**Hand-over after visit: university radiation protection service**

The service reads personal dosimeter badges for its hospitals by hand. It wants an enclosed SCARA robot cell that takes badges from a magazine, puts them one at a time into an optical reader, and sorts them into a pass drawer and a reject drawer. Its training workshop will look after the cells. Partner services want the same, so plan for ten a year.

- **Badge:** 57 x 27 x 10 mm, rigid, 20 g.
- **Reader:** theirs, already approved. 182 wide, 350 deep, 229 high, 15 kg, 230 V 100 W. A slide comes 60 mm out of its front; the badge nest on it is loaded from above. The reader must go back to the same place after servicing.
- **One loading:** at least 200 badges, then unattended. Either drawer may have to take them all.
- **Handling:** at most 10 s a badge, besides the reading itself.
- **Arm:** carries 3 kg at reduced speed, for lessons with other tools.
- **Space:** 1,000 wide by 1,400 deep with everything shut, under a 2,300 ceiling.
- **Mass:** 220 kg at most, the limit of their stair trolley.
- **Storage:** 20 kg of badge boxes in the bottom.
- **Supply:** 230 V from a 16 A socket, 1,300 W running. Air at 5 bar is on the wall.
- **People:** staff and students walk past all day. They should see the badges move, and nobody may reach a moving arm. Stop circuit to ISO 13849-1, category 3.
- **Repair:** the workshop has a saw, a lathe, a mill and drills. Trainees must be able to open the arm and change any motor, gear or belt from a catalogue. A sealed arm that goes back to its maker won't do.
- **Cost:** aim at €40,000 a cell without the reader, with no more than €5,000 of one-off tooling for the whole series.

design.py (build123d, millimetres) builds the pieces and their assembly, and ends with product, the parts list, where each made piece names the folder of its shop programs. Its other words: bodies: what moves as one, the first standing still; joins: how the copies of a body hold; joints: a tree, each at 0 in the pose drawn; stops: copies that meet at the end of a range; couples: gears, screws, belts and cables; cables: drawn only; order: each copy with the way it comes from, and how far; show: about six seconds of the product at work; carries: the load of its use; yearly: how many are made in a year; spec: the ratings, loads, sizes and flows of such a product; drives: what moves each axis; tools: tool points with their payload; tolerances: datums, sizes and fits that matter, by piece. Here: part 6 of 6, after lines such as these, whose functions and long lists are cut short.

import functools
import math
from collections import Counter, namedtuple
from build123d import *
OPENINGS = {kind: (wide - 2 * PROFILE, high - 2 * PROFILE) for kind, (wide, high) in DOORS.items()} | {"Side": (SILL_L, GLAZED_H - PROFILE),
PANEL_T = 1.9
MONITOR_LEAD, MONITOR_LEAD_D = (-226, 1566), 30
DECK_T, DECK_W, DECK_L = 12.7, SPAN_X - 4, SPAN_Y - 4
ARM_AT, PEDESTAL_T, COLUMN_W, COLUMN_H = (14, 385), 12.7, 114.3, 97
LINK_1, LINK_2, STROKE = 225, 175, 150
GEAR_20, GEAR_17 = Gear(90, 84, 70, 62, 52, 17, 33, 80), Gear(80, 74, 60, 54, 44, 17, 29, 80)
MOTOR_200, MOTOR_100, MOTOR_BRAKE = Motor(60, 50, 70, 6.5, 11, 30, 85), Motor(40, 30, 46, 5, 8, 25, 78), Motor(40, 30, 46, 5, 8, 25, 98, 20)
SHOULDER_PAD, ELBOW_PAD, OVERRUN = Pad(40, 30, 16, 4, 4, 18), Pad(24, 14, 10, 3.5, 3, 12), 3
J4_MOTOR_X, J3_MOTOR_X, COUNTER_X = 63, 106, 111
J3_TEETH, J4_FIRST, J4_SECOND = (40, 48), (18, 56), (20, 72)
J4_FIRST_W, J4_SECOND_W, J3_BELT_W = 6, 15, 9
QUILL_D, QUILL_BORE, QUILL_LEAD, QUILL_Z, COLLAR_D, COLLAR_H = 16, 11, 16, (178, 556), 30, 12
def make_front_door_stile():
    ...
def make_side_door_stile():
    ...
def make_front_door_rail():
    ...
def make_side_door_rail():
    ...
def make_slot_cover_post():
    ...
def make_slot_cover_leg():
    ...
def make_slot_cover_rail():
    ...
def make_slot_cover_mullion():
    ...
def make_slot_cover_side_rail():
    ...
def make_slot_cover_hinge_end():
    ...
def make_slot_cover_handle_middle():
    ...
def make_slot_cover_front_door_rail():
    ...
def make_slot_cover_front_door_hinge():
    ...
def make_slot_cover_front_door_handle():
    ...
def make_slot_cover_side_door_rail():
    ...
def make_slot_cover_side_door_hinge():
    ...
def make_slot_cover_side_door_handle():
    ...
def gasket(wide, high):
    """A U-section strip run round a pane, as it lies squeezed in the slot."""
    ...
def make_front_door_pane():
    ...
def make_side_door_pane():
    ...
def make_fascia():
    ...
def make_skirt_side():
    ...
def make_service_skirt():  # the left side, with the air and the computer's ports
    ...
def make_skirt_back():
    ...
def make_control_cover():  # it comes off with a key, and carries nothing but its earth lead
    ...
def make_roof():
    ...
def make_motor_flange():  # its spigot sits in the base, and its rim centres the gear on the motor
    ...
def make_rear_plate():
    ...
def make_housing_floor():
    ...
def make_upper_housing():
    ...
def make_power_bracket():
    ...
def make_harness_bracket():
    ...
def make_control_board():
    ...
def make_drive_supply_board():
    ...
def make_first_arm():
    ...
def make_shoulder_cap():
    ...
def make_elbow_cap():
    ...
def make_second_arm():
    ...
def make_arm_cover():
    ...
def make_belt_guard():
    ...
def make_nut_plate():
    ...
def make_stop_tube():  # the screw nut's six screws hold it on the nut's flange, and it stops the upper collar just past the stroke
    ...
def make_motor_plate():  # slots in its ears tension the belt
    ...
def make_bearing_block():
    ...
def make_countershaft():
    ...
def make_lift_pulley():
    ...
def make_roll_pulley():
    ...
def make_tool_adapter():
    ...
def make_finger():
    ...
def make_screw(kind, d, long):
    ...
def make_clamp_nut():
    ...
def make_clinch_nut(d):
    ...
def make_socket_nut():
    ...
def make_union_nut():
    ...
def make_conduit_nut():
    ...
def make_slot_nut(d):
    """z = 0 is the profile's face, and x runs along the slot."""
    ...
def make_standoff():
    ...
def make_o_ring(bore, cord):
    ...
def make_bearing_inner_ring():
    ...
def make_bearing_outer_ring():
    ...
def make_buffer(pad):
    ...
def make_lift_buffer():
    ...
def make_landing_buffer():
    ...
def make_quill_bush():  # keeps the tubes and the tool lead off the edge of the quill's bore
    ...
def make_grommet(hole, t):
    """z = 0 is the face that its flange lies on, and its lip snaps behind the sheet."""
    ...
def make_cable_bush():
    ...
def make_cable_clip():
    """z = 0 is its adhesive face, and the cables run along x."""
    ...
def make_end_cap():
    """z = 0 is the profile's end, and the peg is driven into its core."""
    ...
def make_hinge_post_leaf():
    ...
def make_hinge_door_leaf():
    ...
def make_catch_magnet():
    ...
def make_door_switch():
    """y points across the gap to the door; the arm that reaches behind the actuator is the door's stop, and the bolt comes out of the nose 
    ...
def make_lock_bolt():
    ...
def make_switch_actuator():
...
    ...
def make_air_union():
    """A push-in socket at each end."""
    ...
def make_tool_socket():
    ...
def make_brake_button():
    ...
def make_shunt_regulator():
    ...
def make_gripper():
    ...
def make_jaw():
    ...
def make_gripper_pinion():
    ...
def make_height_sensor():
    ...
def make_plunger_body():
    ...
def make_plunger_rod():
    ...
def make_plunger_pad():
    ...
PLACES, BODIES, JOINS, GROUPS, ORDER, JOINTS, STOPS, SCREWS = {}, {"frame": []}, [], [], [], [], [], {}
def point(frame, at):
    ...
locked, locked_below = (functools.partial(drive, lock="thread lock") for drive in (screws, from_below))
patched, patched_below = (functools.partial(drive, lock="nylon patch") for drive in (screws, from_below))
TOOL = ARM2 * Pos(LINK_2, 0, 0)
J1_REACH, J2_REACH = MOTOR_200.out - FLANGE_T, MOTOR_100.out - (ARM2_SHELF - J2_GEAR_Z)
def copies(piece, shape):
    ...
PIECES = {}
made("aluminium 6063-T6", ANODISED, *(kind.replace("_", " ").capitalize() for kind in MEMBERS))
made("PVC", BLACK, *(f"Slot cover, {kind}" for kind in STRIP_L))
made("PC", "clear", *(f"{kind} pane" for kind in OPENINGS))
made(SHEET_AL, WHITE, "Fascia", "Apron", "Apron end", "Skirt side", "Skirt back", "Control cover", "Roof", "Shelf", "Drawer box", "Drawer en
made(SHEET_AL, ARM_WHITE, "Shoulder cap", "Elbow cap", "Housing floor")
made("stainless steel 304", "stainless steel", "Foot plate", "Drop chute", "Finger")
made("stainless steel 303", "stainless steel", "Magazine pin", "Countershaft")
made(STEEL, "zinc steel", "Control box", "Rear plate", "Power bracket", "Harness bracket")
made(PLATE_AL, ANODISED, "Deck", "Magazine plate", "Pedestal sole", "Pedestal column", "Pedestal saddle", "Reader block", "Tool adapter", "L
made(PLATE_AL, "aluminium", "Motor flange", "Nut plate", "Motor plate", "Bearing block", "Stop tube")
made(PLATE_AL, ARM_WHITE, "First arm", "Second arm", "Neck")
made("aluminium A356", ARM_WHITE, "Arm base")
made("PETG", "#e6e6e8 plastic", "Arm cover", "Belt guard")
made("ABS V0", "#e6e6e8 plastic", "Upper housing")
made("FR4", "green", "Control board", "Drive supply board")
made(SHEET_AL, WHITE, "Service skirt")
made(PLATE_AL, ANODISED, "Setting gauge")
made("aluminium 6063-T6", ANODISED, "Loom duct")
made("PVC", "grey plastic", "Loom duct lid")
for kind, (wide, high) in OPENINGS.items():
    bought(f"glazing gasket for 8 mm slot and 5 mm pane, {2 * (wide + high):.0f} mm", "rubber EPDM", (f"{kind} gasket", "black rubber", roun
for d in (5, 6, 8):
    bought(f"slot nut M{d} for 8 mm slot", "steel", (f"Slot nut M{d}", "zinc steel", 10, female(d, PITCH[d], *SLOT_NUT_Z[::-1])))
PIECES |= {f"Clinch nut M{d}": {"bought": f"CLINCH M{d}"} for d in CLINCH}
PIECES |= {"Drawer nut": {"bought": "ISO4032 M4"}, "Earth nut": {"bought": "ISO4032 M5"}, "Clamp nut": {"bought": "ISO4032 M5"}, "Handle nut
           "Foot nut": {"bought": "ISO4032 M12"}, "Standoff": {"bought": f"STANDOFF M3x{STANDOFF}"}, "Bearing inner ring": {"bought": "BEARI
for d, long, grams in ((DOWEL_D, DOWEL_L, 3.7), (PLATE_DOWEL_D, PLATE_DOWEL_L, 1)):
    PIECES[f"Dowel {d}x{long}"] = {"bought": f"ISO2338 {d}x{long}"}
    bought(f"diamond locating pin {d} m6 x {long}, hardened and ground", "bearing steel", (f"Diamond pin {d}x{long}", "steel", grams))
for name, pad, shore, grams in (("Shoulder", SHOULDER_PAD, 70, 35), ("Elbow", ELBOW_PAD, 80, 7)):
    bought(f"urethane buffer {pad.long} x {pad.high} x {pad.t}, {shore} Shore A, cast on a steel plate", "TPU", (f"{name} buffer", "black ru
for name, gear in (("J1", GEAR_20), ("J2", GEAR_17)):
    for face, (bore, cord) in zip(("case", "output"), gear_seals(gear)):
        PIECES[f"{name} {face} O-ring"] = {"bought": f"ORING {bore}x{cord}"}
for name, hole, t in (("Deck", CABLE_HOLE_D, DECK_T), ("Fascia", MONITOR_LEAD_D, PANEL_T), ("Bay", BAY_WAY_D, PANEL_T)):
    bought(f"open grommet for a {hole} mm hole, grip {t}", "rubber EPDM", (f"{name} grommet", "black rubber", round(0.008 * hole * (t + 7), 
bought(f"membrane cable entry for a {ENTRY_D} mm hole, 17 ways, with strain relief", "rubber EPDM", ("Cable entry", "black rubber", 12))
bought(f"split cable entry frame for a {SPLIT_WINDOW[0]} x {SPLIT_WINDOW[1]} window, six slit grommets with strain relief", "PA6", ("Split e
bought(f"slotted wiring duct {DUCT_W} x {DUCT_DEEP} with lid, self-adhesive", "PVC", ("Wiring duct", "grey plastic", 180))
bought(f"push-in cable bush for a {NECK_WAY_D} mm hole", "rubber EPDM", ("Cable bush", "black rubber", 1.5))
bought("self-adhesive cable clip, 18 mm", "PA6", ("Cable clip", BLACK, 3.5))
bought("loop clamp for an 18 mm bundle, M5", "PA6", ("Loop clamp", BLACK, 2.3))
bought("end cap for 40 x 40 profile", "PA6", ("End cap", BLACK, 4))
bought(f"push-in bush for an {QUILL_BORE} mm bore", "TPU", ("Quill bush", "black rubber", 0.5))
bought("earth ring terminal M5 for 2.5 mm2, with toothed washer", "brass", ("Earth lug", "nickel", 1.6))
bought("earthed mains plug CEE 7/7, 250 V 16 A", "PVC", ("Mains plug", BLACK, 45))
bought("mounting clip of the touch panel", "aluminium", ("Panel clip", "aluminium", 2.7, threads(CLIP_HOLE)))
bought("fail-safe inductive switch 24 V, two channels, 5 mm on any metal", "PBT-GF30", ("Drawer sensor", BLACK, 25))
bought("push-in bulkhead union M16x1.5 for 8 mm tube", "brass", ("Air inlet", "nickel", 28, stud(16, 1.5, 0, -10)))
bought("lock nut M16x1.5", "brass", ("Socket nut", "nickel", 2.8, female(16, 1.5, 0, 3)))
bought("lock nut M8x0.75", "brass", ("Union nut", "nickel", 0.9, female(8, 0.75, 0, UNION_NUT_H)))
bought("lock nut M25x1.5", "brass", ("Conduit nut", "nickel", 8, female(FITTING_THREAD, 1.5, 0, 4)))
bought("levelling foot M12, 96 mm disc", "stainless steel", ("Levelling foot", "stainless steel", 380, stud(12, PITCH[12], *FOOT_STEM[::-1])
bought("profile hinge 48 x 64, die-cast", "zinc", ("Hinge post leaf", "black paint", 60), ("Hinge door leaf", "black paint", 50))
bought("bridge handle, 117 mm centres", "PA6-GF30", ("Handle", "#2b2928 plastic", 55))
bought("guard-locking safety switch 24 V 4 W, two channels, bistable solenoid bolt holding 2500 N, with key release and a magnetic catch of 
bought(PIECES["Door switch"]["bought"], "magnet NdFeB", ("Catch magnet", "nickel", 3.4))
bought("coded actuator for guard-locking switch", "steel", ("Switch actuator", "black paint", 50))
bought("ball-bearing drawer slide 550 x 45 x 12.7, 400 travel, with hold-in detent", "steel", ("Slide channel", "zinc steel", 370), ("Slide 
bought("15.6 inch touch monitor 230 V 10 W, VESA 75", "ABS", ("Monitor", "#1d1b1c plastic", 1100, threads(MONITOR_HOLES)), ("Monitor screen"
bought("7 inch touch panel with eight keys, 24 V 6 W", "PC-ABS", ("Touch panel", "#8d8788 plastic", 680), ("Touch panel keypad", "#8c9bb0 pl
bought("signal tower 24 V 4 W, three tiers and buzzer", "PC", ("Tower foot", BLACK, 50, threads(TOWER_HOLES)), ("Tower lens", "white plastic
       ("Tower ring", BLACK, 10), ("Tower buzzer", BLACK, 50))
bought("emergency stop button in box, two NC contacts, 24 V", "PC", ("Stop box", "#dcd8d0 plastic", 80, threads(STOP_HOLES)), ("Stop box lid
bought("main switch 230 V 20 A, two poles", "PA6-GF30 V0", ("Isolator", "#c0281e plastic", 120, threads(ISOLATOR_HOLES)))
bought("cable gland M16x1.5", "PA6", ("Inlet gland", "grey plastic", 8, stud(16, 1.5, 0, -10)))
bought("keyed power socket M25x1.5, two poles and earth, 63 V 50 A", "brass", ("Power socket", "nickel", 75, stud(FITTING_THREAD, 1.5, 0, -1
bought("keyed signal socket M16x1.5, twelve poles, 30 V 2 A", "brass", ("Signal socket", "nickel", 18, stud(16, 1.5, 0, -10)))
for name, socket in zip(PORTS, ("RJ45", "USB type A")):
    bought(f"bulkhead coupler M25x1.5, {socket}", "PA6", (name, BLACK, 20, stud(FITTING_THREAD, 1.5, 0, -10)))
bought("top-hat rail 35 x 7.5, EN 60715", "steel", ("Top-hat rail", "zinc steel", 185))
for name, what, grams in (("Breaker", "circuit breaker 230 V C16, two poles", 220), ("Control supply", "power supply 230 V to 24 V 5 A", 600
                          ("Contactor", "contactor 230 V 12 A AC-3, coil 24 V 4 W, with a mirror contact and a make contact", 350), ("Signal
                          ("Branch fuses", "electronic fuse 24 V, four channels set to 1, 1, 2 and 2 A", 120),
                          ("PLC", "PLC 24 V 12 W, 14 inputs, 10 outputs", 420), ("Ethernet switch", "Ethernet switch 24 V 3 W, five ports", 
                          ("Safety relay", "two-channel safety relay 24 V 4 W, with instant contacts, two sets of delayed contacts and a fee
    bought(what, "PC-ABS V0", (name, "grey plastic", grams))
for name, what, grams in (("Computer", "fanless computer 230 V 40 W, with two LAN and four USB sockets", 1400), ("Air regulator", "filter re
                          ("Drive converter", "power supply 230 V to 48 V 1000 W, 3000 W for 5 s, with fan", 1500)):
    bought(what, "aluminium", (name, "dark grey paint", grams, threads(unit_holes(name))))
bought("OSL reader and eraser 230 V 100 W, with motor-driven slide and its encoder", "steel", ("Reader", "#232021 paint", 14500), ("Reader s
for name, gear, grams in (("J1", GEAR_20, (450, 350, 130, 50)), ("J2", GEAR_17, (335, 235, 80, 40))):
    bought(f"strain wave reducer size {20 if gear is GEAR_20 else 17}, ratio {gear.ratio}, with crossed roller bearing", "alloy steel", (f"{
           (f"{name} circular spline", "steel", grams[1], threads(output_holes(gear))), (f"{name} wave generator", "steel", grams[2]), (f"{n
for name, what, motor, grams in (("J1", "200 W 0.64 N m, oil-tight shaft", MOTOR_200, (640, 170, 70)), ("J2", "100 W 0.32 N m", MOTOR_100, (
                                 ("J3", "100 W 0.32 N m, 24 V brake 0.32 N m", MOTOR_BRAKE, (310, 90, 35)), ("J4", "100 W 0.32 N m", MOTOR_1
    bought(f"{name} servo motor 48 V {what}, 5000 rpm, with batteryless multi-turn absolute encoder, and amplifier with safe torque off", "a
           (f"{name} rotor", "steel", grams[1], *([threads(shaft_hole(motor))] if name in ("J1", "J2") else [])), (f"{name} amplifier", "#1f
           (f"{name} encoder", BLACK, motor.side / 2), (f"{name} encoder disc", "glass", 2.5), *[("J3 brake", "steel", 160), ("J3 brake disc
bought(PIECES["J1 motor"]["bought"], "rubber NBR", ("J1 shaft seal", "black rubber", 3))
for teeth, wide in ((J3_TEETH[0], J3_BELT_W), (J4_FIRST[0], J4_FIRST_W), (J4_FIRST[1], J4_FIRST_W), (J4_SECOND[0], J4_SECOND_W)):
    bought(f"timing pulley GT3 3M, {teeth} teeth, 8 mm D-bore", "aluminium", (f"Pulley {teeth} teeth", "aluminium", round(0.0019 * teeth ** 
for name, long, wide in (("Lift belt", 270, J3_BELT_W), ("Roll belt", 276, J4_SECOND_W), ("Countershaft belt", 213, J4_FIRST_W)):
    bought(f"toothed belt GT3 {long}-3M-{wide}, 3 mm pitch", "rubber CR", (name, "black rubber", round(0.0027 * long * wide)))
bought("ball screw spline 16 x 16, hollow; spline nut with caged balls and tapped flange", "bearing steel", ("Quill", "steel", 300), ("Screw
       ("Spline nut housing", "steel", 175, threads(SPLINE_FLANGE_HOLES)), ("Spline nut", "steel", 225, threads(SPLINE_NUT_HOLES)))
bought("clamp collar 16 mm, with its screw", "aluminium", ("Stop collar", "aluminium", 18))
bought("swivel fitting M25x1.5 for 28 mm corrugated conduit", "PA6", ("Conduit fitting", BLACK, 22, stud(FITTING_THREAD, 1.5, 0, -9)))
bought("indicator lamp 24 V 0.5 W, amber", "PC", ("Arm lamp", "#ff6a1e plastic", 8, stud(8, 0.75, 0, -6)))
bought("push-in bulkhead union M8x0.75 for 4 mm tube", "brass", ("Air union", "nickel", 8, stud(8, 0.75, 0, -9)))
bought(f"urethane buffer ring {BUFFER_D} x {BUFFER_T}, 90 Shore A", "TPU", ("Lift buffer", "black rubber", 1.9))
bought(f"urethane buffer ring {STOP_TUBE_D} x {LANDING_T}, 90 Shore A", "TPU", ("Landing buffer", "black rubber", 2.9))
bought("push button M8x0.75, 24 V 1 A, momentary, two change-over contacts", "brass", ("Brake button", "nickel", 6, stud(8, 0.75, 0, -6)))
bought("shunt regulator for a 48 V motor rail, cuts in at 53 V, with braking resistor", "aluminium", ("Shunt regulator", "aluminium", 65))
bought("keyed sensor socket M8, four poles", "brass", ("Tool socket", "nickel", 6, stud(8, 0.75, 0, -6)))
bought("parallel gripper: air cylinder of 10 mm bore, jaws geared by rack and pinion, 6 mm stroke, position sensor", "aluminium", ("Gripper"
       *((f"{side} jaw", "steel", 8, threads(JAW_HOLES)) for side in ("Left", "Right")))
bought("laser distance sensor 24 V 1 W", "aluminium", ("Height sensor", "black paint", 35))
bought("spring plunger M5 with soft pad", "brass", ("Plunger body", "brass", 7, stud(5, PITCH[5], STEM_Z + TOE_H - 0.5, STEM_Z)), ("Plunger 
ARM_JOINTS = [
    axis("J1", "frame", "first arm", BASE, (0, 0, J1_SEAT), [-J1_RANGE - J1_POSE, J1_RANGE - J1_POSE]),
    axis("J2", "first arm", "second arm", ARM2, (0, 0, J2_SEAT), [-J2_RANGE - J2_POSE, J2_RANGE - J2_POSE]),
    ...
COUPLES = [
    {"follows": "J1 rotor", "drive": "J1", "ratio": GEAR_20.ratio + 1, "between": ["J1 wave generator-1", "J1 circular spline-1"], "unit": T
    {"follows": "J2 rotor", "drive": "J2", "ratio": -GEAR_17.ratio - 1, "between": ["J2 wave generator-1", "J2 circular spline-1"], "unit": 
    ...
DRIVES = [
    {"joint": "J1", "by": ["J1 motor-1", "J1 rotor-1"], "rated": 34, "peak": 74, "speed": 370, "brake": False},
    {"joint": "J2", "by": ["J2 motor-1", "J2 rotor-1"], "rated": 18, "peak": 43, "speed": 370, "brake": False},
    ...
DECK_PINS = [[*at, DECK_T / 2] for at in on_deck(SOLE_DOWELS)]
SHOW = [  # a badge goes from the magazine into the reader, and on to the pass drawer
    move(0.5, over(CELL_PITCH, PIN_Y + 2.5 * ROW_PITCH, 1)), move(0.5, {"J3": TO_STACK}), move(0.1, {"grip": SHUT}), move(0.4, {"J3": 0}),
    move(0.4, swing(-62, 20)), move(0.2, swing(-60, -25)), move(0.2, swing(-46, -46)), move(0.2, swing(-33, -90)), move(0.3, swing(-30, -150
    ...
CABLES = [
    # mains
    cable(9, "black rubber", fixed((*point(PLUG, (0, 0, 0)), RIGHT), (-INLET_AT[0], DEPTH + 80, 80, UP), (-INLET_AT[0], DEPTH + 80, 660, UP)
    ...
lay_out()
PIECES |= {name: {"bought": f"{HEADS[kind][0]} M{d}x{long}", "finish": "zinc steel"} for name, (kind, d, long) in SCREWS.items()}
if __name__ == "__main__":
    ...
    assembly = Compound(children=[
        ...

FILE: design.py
        *copies("J1 case O-ring", make_o_ring(*gear_seals(GEAR_20)[0])),  # J1 case O-ring
        *copies("J1 output O-ring", make_o_ring(*gear_seals(GEAR_20)[1])),  # J1 output O-ring
        *copies("Motor flange", make_motor_flange()),  # Motor flange
        *copies("J1 motor", make_motor(MOTOR_200, sealed=True)),  # J1 motor
        *copies("J1 shaft seal", make_shaft_seal(MOTOR_200)),  # J1 shaft seal
        *copies("J1 rotor", make_rotor(MOTOR_200, True)),  # J1 rotor
        *copies("J1 encoder", make_encoder(MOTOR_200)),  # J1 encoder
        *copies("J1 encoder disc", make_encoder_disc(MOTOR_200)),  # J1 encoder disc
        *copies("J1 amplifier", make_amplifier(MOTOR_200.side)),  # J1 amplifier
        *copies("J1 wave generator", make_wave_generator(GEAR_20, MOTOR_200, J1_REACH)),  # J1 wave generator
        *copies("First arm", make_first_arm()),  # First arm
        *copies("Shoulder cap", make_shoulder_cap()),  # Shoulder cap
        *copies("Rear plate", make_rear_plate()),  # Rear plate
        *copies("Standoff", make_standoff()),  # Standoff
        *copies("Control board", make_control_board()),  # Control board
        *copies("Power socket", make_power_socket()),  # Power socket
        *copies("Signal socket", make_signal_socket()),  # Signal socket
        *copies("Air union", make_air_union()),  # Air union
        *copies("Socket nut", make_socket_nut()),  # Socket nut
        *copies("Union nut", make_union_nut()),  # Union nut
        *copies("Power bracket", make_power_bracket()),  # Power bracket
        *copies("Drive supply board", make_drive_supply_board()),  # Drive supply board
        *copies("Housing floor", make_housing_floor()),  # Housing floor
        *copies("Cable bush", make_cable_bush()),  # Cable bush
        *copies("Conduit fitting", make_conduit_fitting()),  # Conduit fitting
        *copies("Conduit nut", make_conduit_nut()),  # Conduit nut
        *copies("Arm lamp", make_arm_lamp()),  # Arm lamp
        *copies("Shunt regulator", make_shunt_regulator()),  # Shunt regulator
        *copies("Upper housing", make_upper_housing()),  # Upper housing
        *copies("Second arm", make_second_arm()),  # Second arm
        *copies("J2 flexspline", make_flexspline(GEAR_17)),  # J2 flexspline
        *copies("J2 crossed rollers", make_crossed_rollers(GEAR_17)),  # J2 crossed rollers
        *copies("J2 circular spline", make_circular_spline(GEAR_17)),  # J2 circular spline
        *copies("J2 case O-ring", make_o_ring(*gear_seals(GEAR_17)[0])),  # J2 case O-ring
        *copies("J2 output O-ring", make_o_ring(*gear_seals(GEAR_17)[1])),  # J2 output O-ring
        *copies("J2 motor", make_motor(MOTOR_100)),  # J2 motor
        *copies("J2 rotor", make_rotor(MOTOR_100, True)),  # J2 rotor
        *copies("J2 encoder", make_encoder(MOTOR_100)),  # J2 encoder
        *copies("J2 encoder disc", make_encoder_disc(MOTOR_100)),  # J2 encoder disc
        *copies("J2 amplifier", make_amplifier(MOTOR_100.side)),  # J2 amplifier
        *copies("J2 wave generator", make_wave_generator(GEAR_17, MOTOR_100, J2_REACH)),  # J2 wave generator
        *copies("Elbow buffer", make_buffer(ELBOW_PAD)),  # Elbow buffer
        *copies("Spline nut housing", make_spline_nut_housing()),  # Spline nut housing
        *copies("Spline nut", make_spline_nut()),  # Spline nut
        *copies("Roll pulley", make_roll_pulley()),  # Roll pulley
        *copies("Bearing block", make_bearing_block()),  # Bearing block
        *copies("Countershaft", make_countershaft()),  # Countershaft
        *copies("Bearing outer ring", make_bearing_outer_ring()),  # Bearing outer ring
        *copies("Bearing inner ring", make_bearing_inner_ring()),  # Bearing inner ring
        *copies("Pulley 20 teeth", make_stock_pulley(J4_SECOND[0], J4_SECOND_W, -1)),  # Pulley 20 teeth
        *copies("Roll belt", make_belt(COUNTER_X, LINK_2, J4_SECOND, J4_SECOND_W)),  # Roll belt
        *copies("Pulley 56 teeth", make_stock_pulley(J4_FIRST[1], J4_FIRST_W, 1, flanged=False)),  # Pulley 56 teeth
        *copies("Motor plate", make_motor_plate()),  # Motor plate
        *copies("J4 motor", make_motor(MOTOR_100)),  # J4 motor
        *copies("J4 rotor", make_rotor(MOTOR_100, False)),  # J4 rotor
        *copies("J4 encoder", make_encoder(MOTOR_100)),  # J4 encoder
        *copies("J4 encoder disc", make_encoder_disc(MOTOR_100)),  # J4 encoder disc
        *copies("J4 amplifier", make_amplifier(MOTOR_100.side)),  # J4 amplifier
        *copies("Pulley 18 teeth", make_stock_pulley(J4_FIRST[0], J4_FIRST_W)),  # Pulley 18 teeth
        *copies("Countershaft belt", make_belt(J4_MOTOR_X, COUNTER_X, J4_FIRST, J4_FIRST_W)),  # Countershaft belt
        *copies("Nut plate", make_nut_plate()),  # Nut plate
        *copies("Screw nut housing", make_screw_nut_housing()),  # Screw nut housing
        *copies("Screw nut", make_screw_nut()),  # Screw nut
        *copies("Lift pulley", make_lift_pulley()),  # Lift pulley
        *copies("Stop tube", make_stop_tube()),  # Stop tube
        *copies("J3 motor", make_motor(MOTOR_BRAKE)),  # J3 motor
        *copies("J3 rotor", make_rotor(MOTOR_BRAKE, False)),  # J3 rotor
        *copies("J3 encoder", make_encoder(MOTOR_BRAKE)),  # J3 encoder
        *copies("J3 encoder disc", make_encoder_disc(MOTOR_BRAKE)),  # J3 encoder disc
        *copies("J3 brake", make_brake(MOTOR_BRAKE)),  # J3 brake
        *copies("J3 brake disc", make_brake_disc(MOTOR_BRAKE)),  # J3 brake disc
        *copies("J3 amplifier", make_amplifier(MOTOR_BRAKE.side)),  # J3 amplifier
        *copies("Pulley 40 teeth", make_stock_pulley(J3_TEETH[0], J3_BELT_W)),  # Pulley 40 teeth
        *copies("Lift belt", make_belt(J3_MOTOR_X, LINK_2, J3_TEETH, J3_BELT_W)),  # Lift belt
        *copies("Quill", make_quill()),  # Quill
        *copies("Belt guard", make_belt_guard()),  # Belt guard
        *copies("Harness bracket", make_harness_bracket()),  # Harness bracket
        *copies("Clinch nut M3", make_clinch_nut(3)),  # Clinch nut M3
        *copies("Tool socket", make_tool_socket()),  # Tool socket
        *copies("Brake button", make_brake_button()),  # Brake button
        *copies("Arm cover", make_arm_cover()),  # Arm cover
        *copies("Stop collar", make_stop_collar()),  # Stop collar
        *copies("Lift buffer", make_lift_buffer()),  # Lift buffer
        *copies("Landing buffer", make_landing_buffer()),  # Landing buffer
        *copies("Quill bush", make_quill_bush()),  # Quill bush
        *copies("Elbow cap", make_elbow_cap()),  # Elbow cap
        *copies("Tool adapter", make_tool_adapter()),  # Tool adapter
        *copies("Right jaw", make_jaw()),  # Right jaw
        *copies("Left jaw", make_jaw()),  # Left jaw
        *copies("Gripper", make_gripper()),  # Gripper
        *copies("Gripper pinion", make_gripper_pinion()),  # Gripper pinion
        *copies("Height sensor", make_height_sensor()),  # Height sensor
        *copies("Plunger body", make_plunger_body()),  # Plunger body
        *copies("Plunger rod", make_plunger_rod()),  # Plunger rod
        *copies("Plunger pad", make_plunger_pad()),  # Plunger pad
        *copies("Finger", make_finger()),  # Finger
        *copies("Fascia", make_fascia()),  # Fascia
        *copies("Touch panel", make_touch_panel()),  # Touch panel
        *copies("Touch panel keypad", make_touch_panel_keypad()),  # Touch panel keypad
        *copies("Touch panel screen", make_touch_panel_screen()),  # Touch panel screen
        *copies("Fascia grommet", make_grommet(MONITOR_LEAD_D, PANEL_T)),  # Fascia grommet
        *copies("Monitor", make_monitor()),  # Monitor
        *copies("Monitor screen", make_monitor_screen()),  # Monitor screen
        *copies("Panel clip", make_panel_clip()),  # Panel clip
        *copies("Skirt back", make_skirt_back()),  # Skirt back
        *copies("Control cover", make_control_cover()),  # Control cover
        *copies("Isolator", make_isolator()),  # Isolator
        *copies("Inlet gland", make_inlet_gland()),  # Inlet gland
        *copies("Air inlet", make_air_inlet()),  # Air inlet
        *copies("Skirt side", make_skirt_side()),  # Skirt side
        *copies("Service skirt", make_service_skirt()),  # Service skirt
        *copies("LAN port", make_port("LAN port")),  # LAN port
        *copies("USB port", make_port("USB port")),  # USB port
        *copies("Slot cover, side rail", make_slot_cover_side_rail()),  # Slot cover, side rail
        *copies("Slot cover, leg", make_slot_cover_leg()),  # Slot cover, leg
        *copies("Slot cover, post", make_slot_cover_post()),  # Slot cover, post
        *copies("Slot cover, rail", make_slot_cover_rail()),  # Slot cover, rail
        *copies("Slot cover, mullion", make_slot_cover_mullion()),  # Slot cover, mullion
        *copies("Cable clip", make_cable_clip()),  # Cable clip
        *copies("Mains plug", make_mains_plug()),  # Mains plug
        *copies("Side door stile", make_side_door_stile()),  # Side door stile
        *copies("Side door rail", make_side_door_rail()),  # Side door rail
        *copies("End cap", make_end_cap()),  # End cap
        *copies("Side door pane", make_side_door_pane()),  # Side door pane
        *copies("Side door gasket", gasket(*OPENINGS["Side door"])),  # Side door gasket
        *copies("Slot cover, handle middle", make_slot_cover_handle_middle()),  # Slot cover, handle middle
        *copies("Slot nut M6", make_slot_nut(6)),  # Slot nut M6
        *copies("Door switch", make_door_switch()),  # Door switch
        *copies("Lock bolt", make_lock_bolt()),  # Lock bolt
        *copies("Catch magnet", make_catch_magnet()),  # Catch magnet
        *copies("Switch actuator", make_switch_actuator()),  # Switch actuator
        *copies("Slot cover, side door rail", make_slot_cover_side_door_rail()),  # Slot cover, side door rail
        *copies("Slot cover, side door hinge", make_slot_cover_side_door_hinge()),  # Slot cover, side door hinge
        *copies("Slot cover, hinge end", make_slot_cover_hinge_end()),  # Slot cover, hinge end
        *copies("Slot cover, side door handle", make_slot_cover_side_door_handle()),  # Slot cover, side door handle
        *copies("Hinge post leaf", make_hinge_post_leaf()),  # Hinge post leaf
        *copies("Hinge door leaf", make_hinge_door_leaf()),  # Hinge door leaf
        *copies("Front door stile", make_front_door_stile()),  # Front door stile
        *copies("Front door rail", make_front_door_rail()),  # Front door rail
        *copies("Front door pane", make_front_door_pane()),  # Front door pane
        *copies("Front door gasket", gasket(*OPENINGS["Front door"])),  # Front door gasket
        *copies("Slot cover, front door rail", make_slot_cover_front_door_rail()),  # Slot cover, front door rail
        *copies("Slot cover, front door hinge", make_slot_cover_front_door_hinge()),  # Slot cover, front door hinge
        *copies("Slot cover, front door handle", make_slot_cover_front_door_handle()),  # Slot cover, front door handle
        *copies("Roof", make_roof()),  # Roof
        *copies("Clamp nut", make_clamp_nut()),  # Clamp nut
        *copies("Tower foot", make_tower_foot()),  # Tower foot
        *copies("Tower lens", make_tower_lens()),  # Tower lens
        *copies("Tower lens, amber", make_tower_lens()),  # Tower lens, amber
        *copies("Tower ring", make_tower_ring()),  # Tower ring
        *copies("Tower buzzer", make_tower_buzzer()),  # Tower buzzer
        *copies("Button screw M3x6, nylon patch", make_screw("Button screw", 3, 6)),  # Button screw M3x6, nylon patch

        *copies("Button screw M3x6, thread lock", make_screw("Button screw", 3, 6)),  # Button screw M3x6, thread lock
        *copies("Button screw M3x8, thread lock", make_screw("Button screw", 3, 8)),  # Button screw M3x8, thread lock
        *copies("Button screw M3x25, thread lock", make_screw("Button screw", 3, 25)),  # Button screw M3x25, thread lock
        *copies("Button screw M4x6", make_screw("Button screw", 4, 6)),  # Button screw M4x6
        *copies("Button screw M4x8", make_screw("Button screw", 4, 8)),  # Button screw M4x8
        *copies("Button screw M4x8, nylon patch", make_screw("Button screw", 4, 8)),  # Button screw M4x8, nylon patch
        *copies("Button screw M4x8, thread lock", make_screw("Button screw", 4, 8)),  # Button screw M4x8, thread lock
        *copies("Button screw M4x10", make_screw("Button screw", 4, 10)),  # Button screw M4x10
        *copies("Button screw M4x10, thread lock", make_screw("Button screw", 4, 10)),  # Button screw M4x10, thread lock
        *copies("Button screw M4x16, nylon patch", make_screw("Button screw", 4, 16)),  # Button screw M4x16, nylon patch
        *copies("Button screw M5x10", make_screw("Button screw", 5, 10)),  # Button screw M5x10
        *copies("Button screw M5x12", make_screw("Button screw", 5, 12)),  # Button screw M5x12
        *copies("Button screw M5x14", make_screw("Button screw", 5, 14)),  # Button screw M5x14
        *copies("Button screw M5x16", make_screw("Button screw", 5, 16)),  # Button screw M5x16
        *copies("Button screw M8x25", make_screw("Button screw", 8, 25)),  # Button screw M8x25
        *copies("Cap screw M3x10, nylon patch", make_screw("Cap screw", 3, 10)),  # Cap screw M3x10, nylon patch
        *copies("Cap screw M3x12, thread lock", make_screw("Cap screw", 3, 12)),  # Cap screw M3x12, thread lock
        *copies("Cap screw M3x16, thread lock", make_screw("Cap screw", 3, 16)),  # Cap screw M3x16, thread lock
        *copies("Cap screw M3x22, thread lock", make_screw("Cap screw", 3, 22)),  # Cap screw M3x22, thread lock
        *copies("Cap screw M3x25, thread lock", make_screw("Cap screw", 3, 25)),  # Cap screw M3x25, thread lock
        *copies("Cap screw M3x30, thread lock", make_screw("Cap screw", 3, 30)),  # Cap screw M3x30, thread lock
        *copies("Cap screw M4x10, thread lock", make_screw("Cap screw", 4, 10)),  # Cap screw M4x10, thread lock
        *copies("Cap screw M4x12, thread lock", make_screw("Cap screw", 4, 12)),  # Cap screw M4x12, thread lock
        *copies("Cap screw M4x25, thread lock", make_screw("Cap screw", 4, 25)),  # Cap screw M4x25, thread lock
        *copies("Cap screw M4x30, thread lock", make_screw("Cap screw", 4, 30)),  # Cap screw M4x30, thread lock
        *copies("Cap screw M5x16, thread lock", make_screw("Cap screw", 5, 16)),  # Cap screw M5x16, thread lock
        *copies("Cap screw M5x25", make_screw("Cap screw", 5, 25)),  # Cap screw M5x25
        *copies("Cap screw M5x25, thread lock", make_screw("Cap screw", 5, 25)),  # Cap screw M5x25, thread lock
        *copies("Cap screw M6x16", make_screw("Cap screw", 6, 16)),  # Cap screw M6x16
        *copies("Cap screw M6x22", make_screw("Cap screw", 6, 22)),  # Cap screw M6x22
        *copies("Cap screw M8x20", make_screw("Cap screw", 8, 20)),  # Cap screw M8x20
        *copies("Cap screw M8x22", make_screw("Cap screw", 8, 22)),  # Cap screw M8x22
        *copies("Cap screw M8x25", make_screw("Cap screw", 8, 25)),  # Cap screw M8x25
        *copies("Cap screw M8x25, thread lock", make_screw("Cap screw", 8, 25)),  # Cap screw M8x25, thread lock
        *copies("Countersunk screw M6x16", make_screw("Countersunk screw", 6, 16)),  # Countersunk screw M6x16
        *copies("Set screw M3x3, thread lock", make_screw("Set screw", 3, 3)),  # Set screw M3x3, thread lock
        *copies("Set screw M4x8, thread lock", make_screw("Set screw", 4, 8)),  # Set screw M4x8, thread lock
        *copies("Set screw M4x20", make_screw("Set screw", 4, 20)),  # Set screw M4x20
        *copies("Set screw M6x25", make_screw("Set screw", 6, 25)),  # Set screw M6x25
    ])

product = {
    "name": "SCARA robot cell for reading dosimeters",
    "yearly": 10,
    "pieces": PIECES,
    "bodies": BODIES,
    "joins": JOINS,
    "joints": ARM_JOINTS + JOINTS,
    "stops": STOPS,
    "couples": COUPLES,
    "drives": DRIVES,
    "tools": [{"on": "Quill-1", "at": point(TOOL, (0, 0, QUILL_Z[0])), "payload_kg": 3}],  # the arm's largest load; the gripper on it is sized for one badge
    "cables": CABLES,
    "order": GROUPS + ORDER,
    "show": SHOW,
    "tolerances": {"Deck": {"general": "ISO 2768-mK", "datums": [[*ARM_AT, DECK_T], *DECK_PINS],  # the pedestal's diamond pin takes up 0.05 either way
                            "features": [{"at": at, "size": "H7", "position": 0.06, "ra": 0.8} for at in DECK_PINS]}},
    "carries": [{"on": ["Shelf-1"], "newtons": 200}, {"on": ["Drawer box-1"], "newtons": 50}],
    "spec": {"grams": 195000, "volts": 230, "watts": 1300},  # the mass is an estimate
}
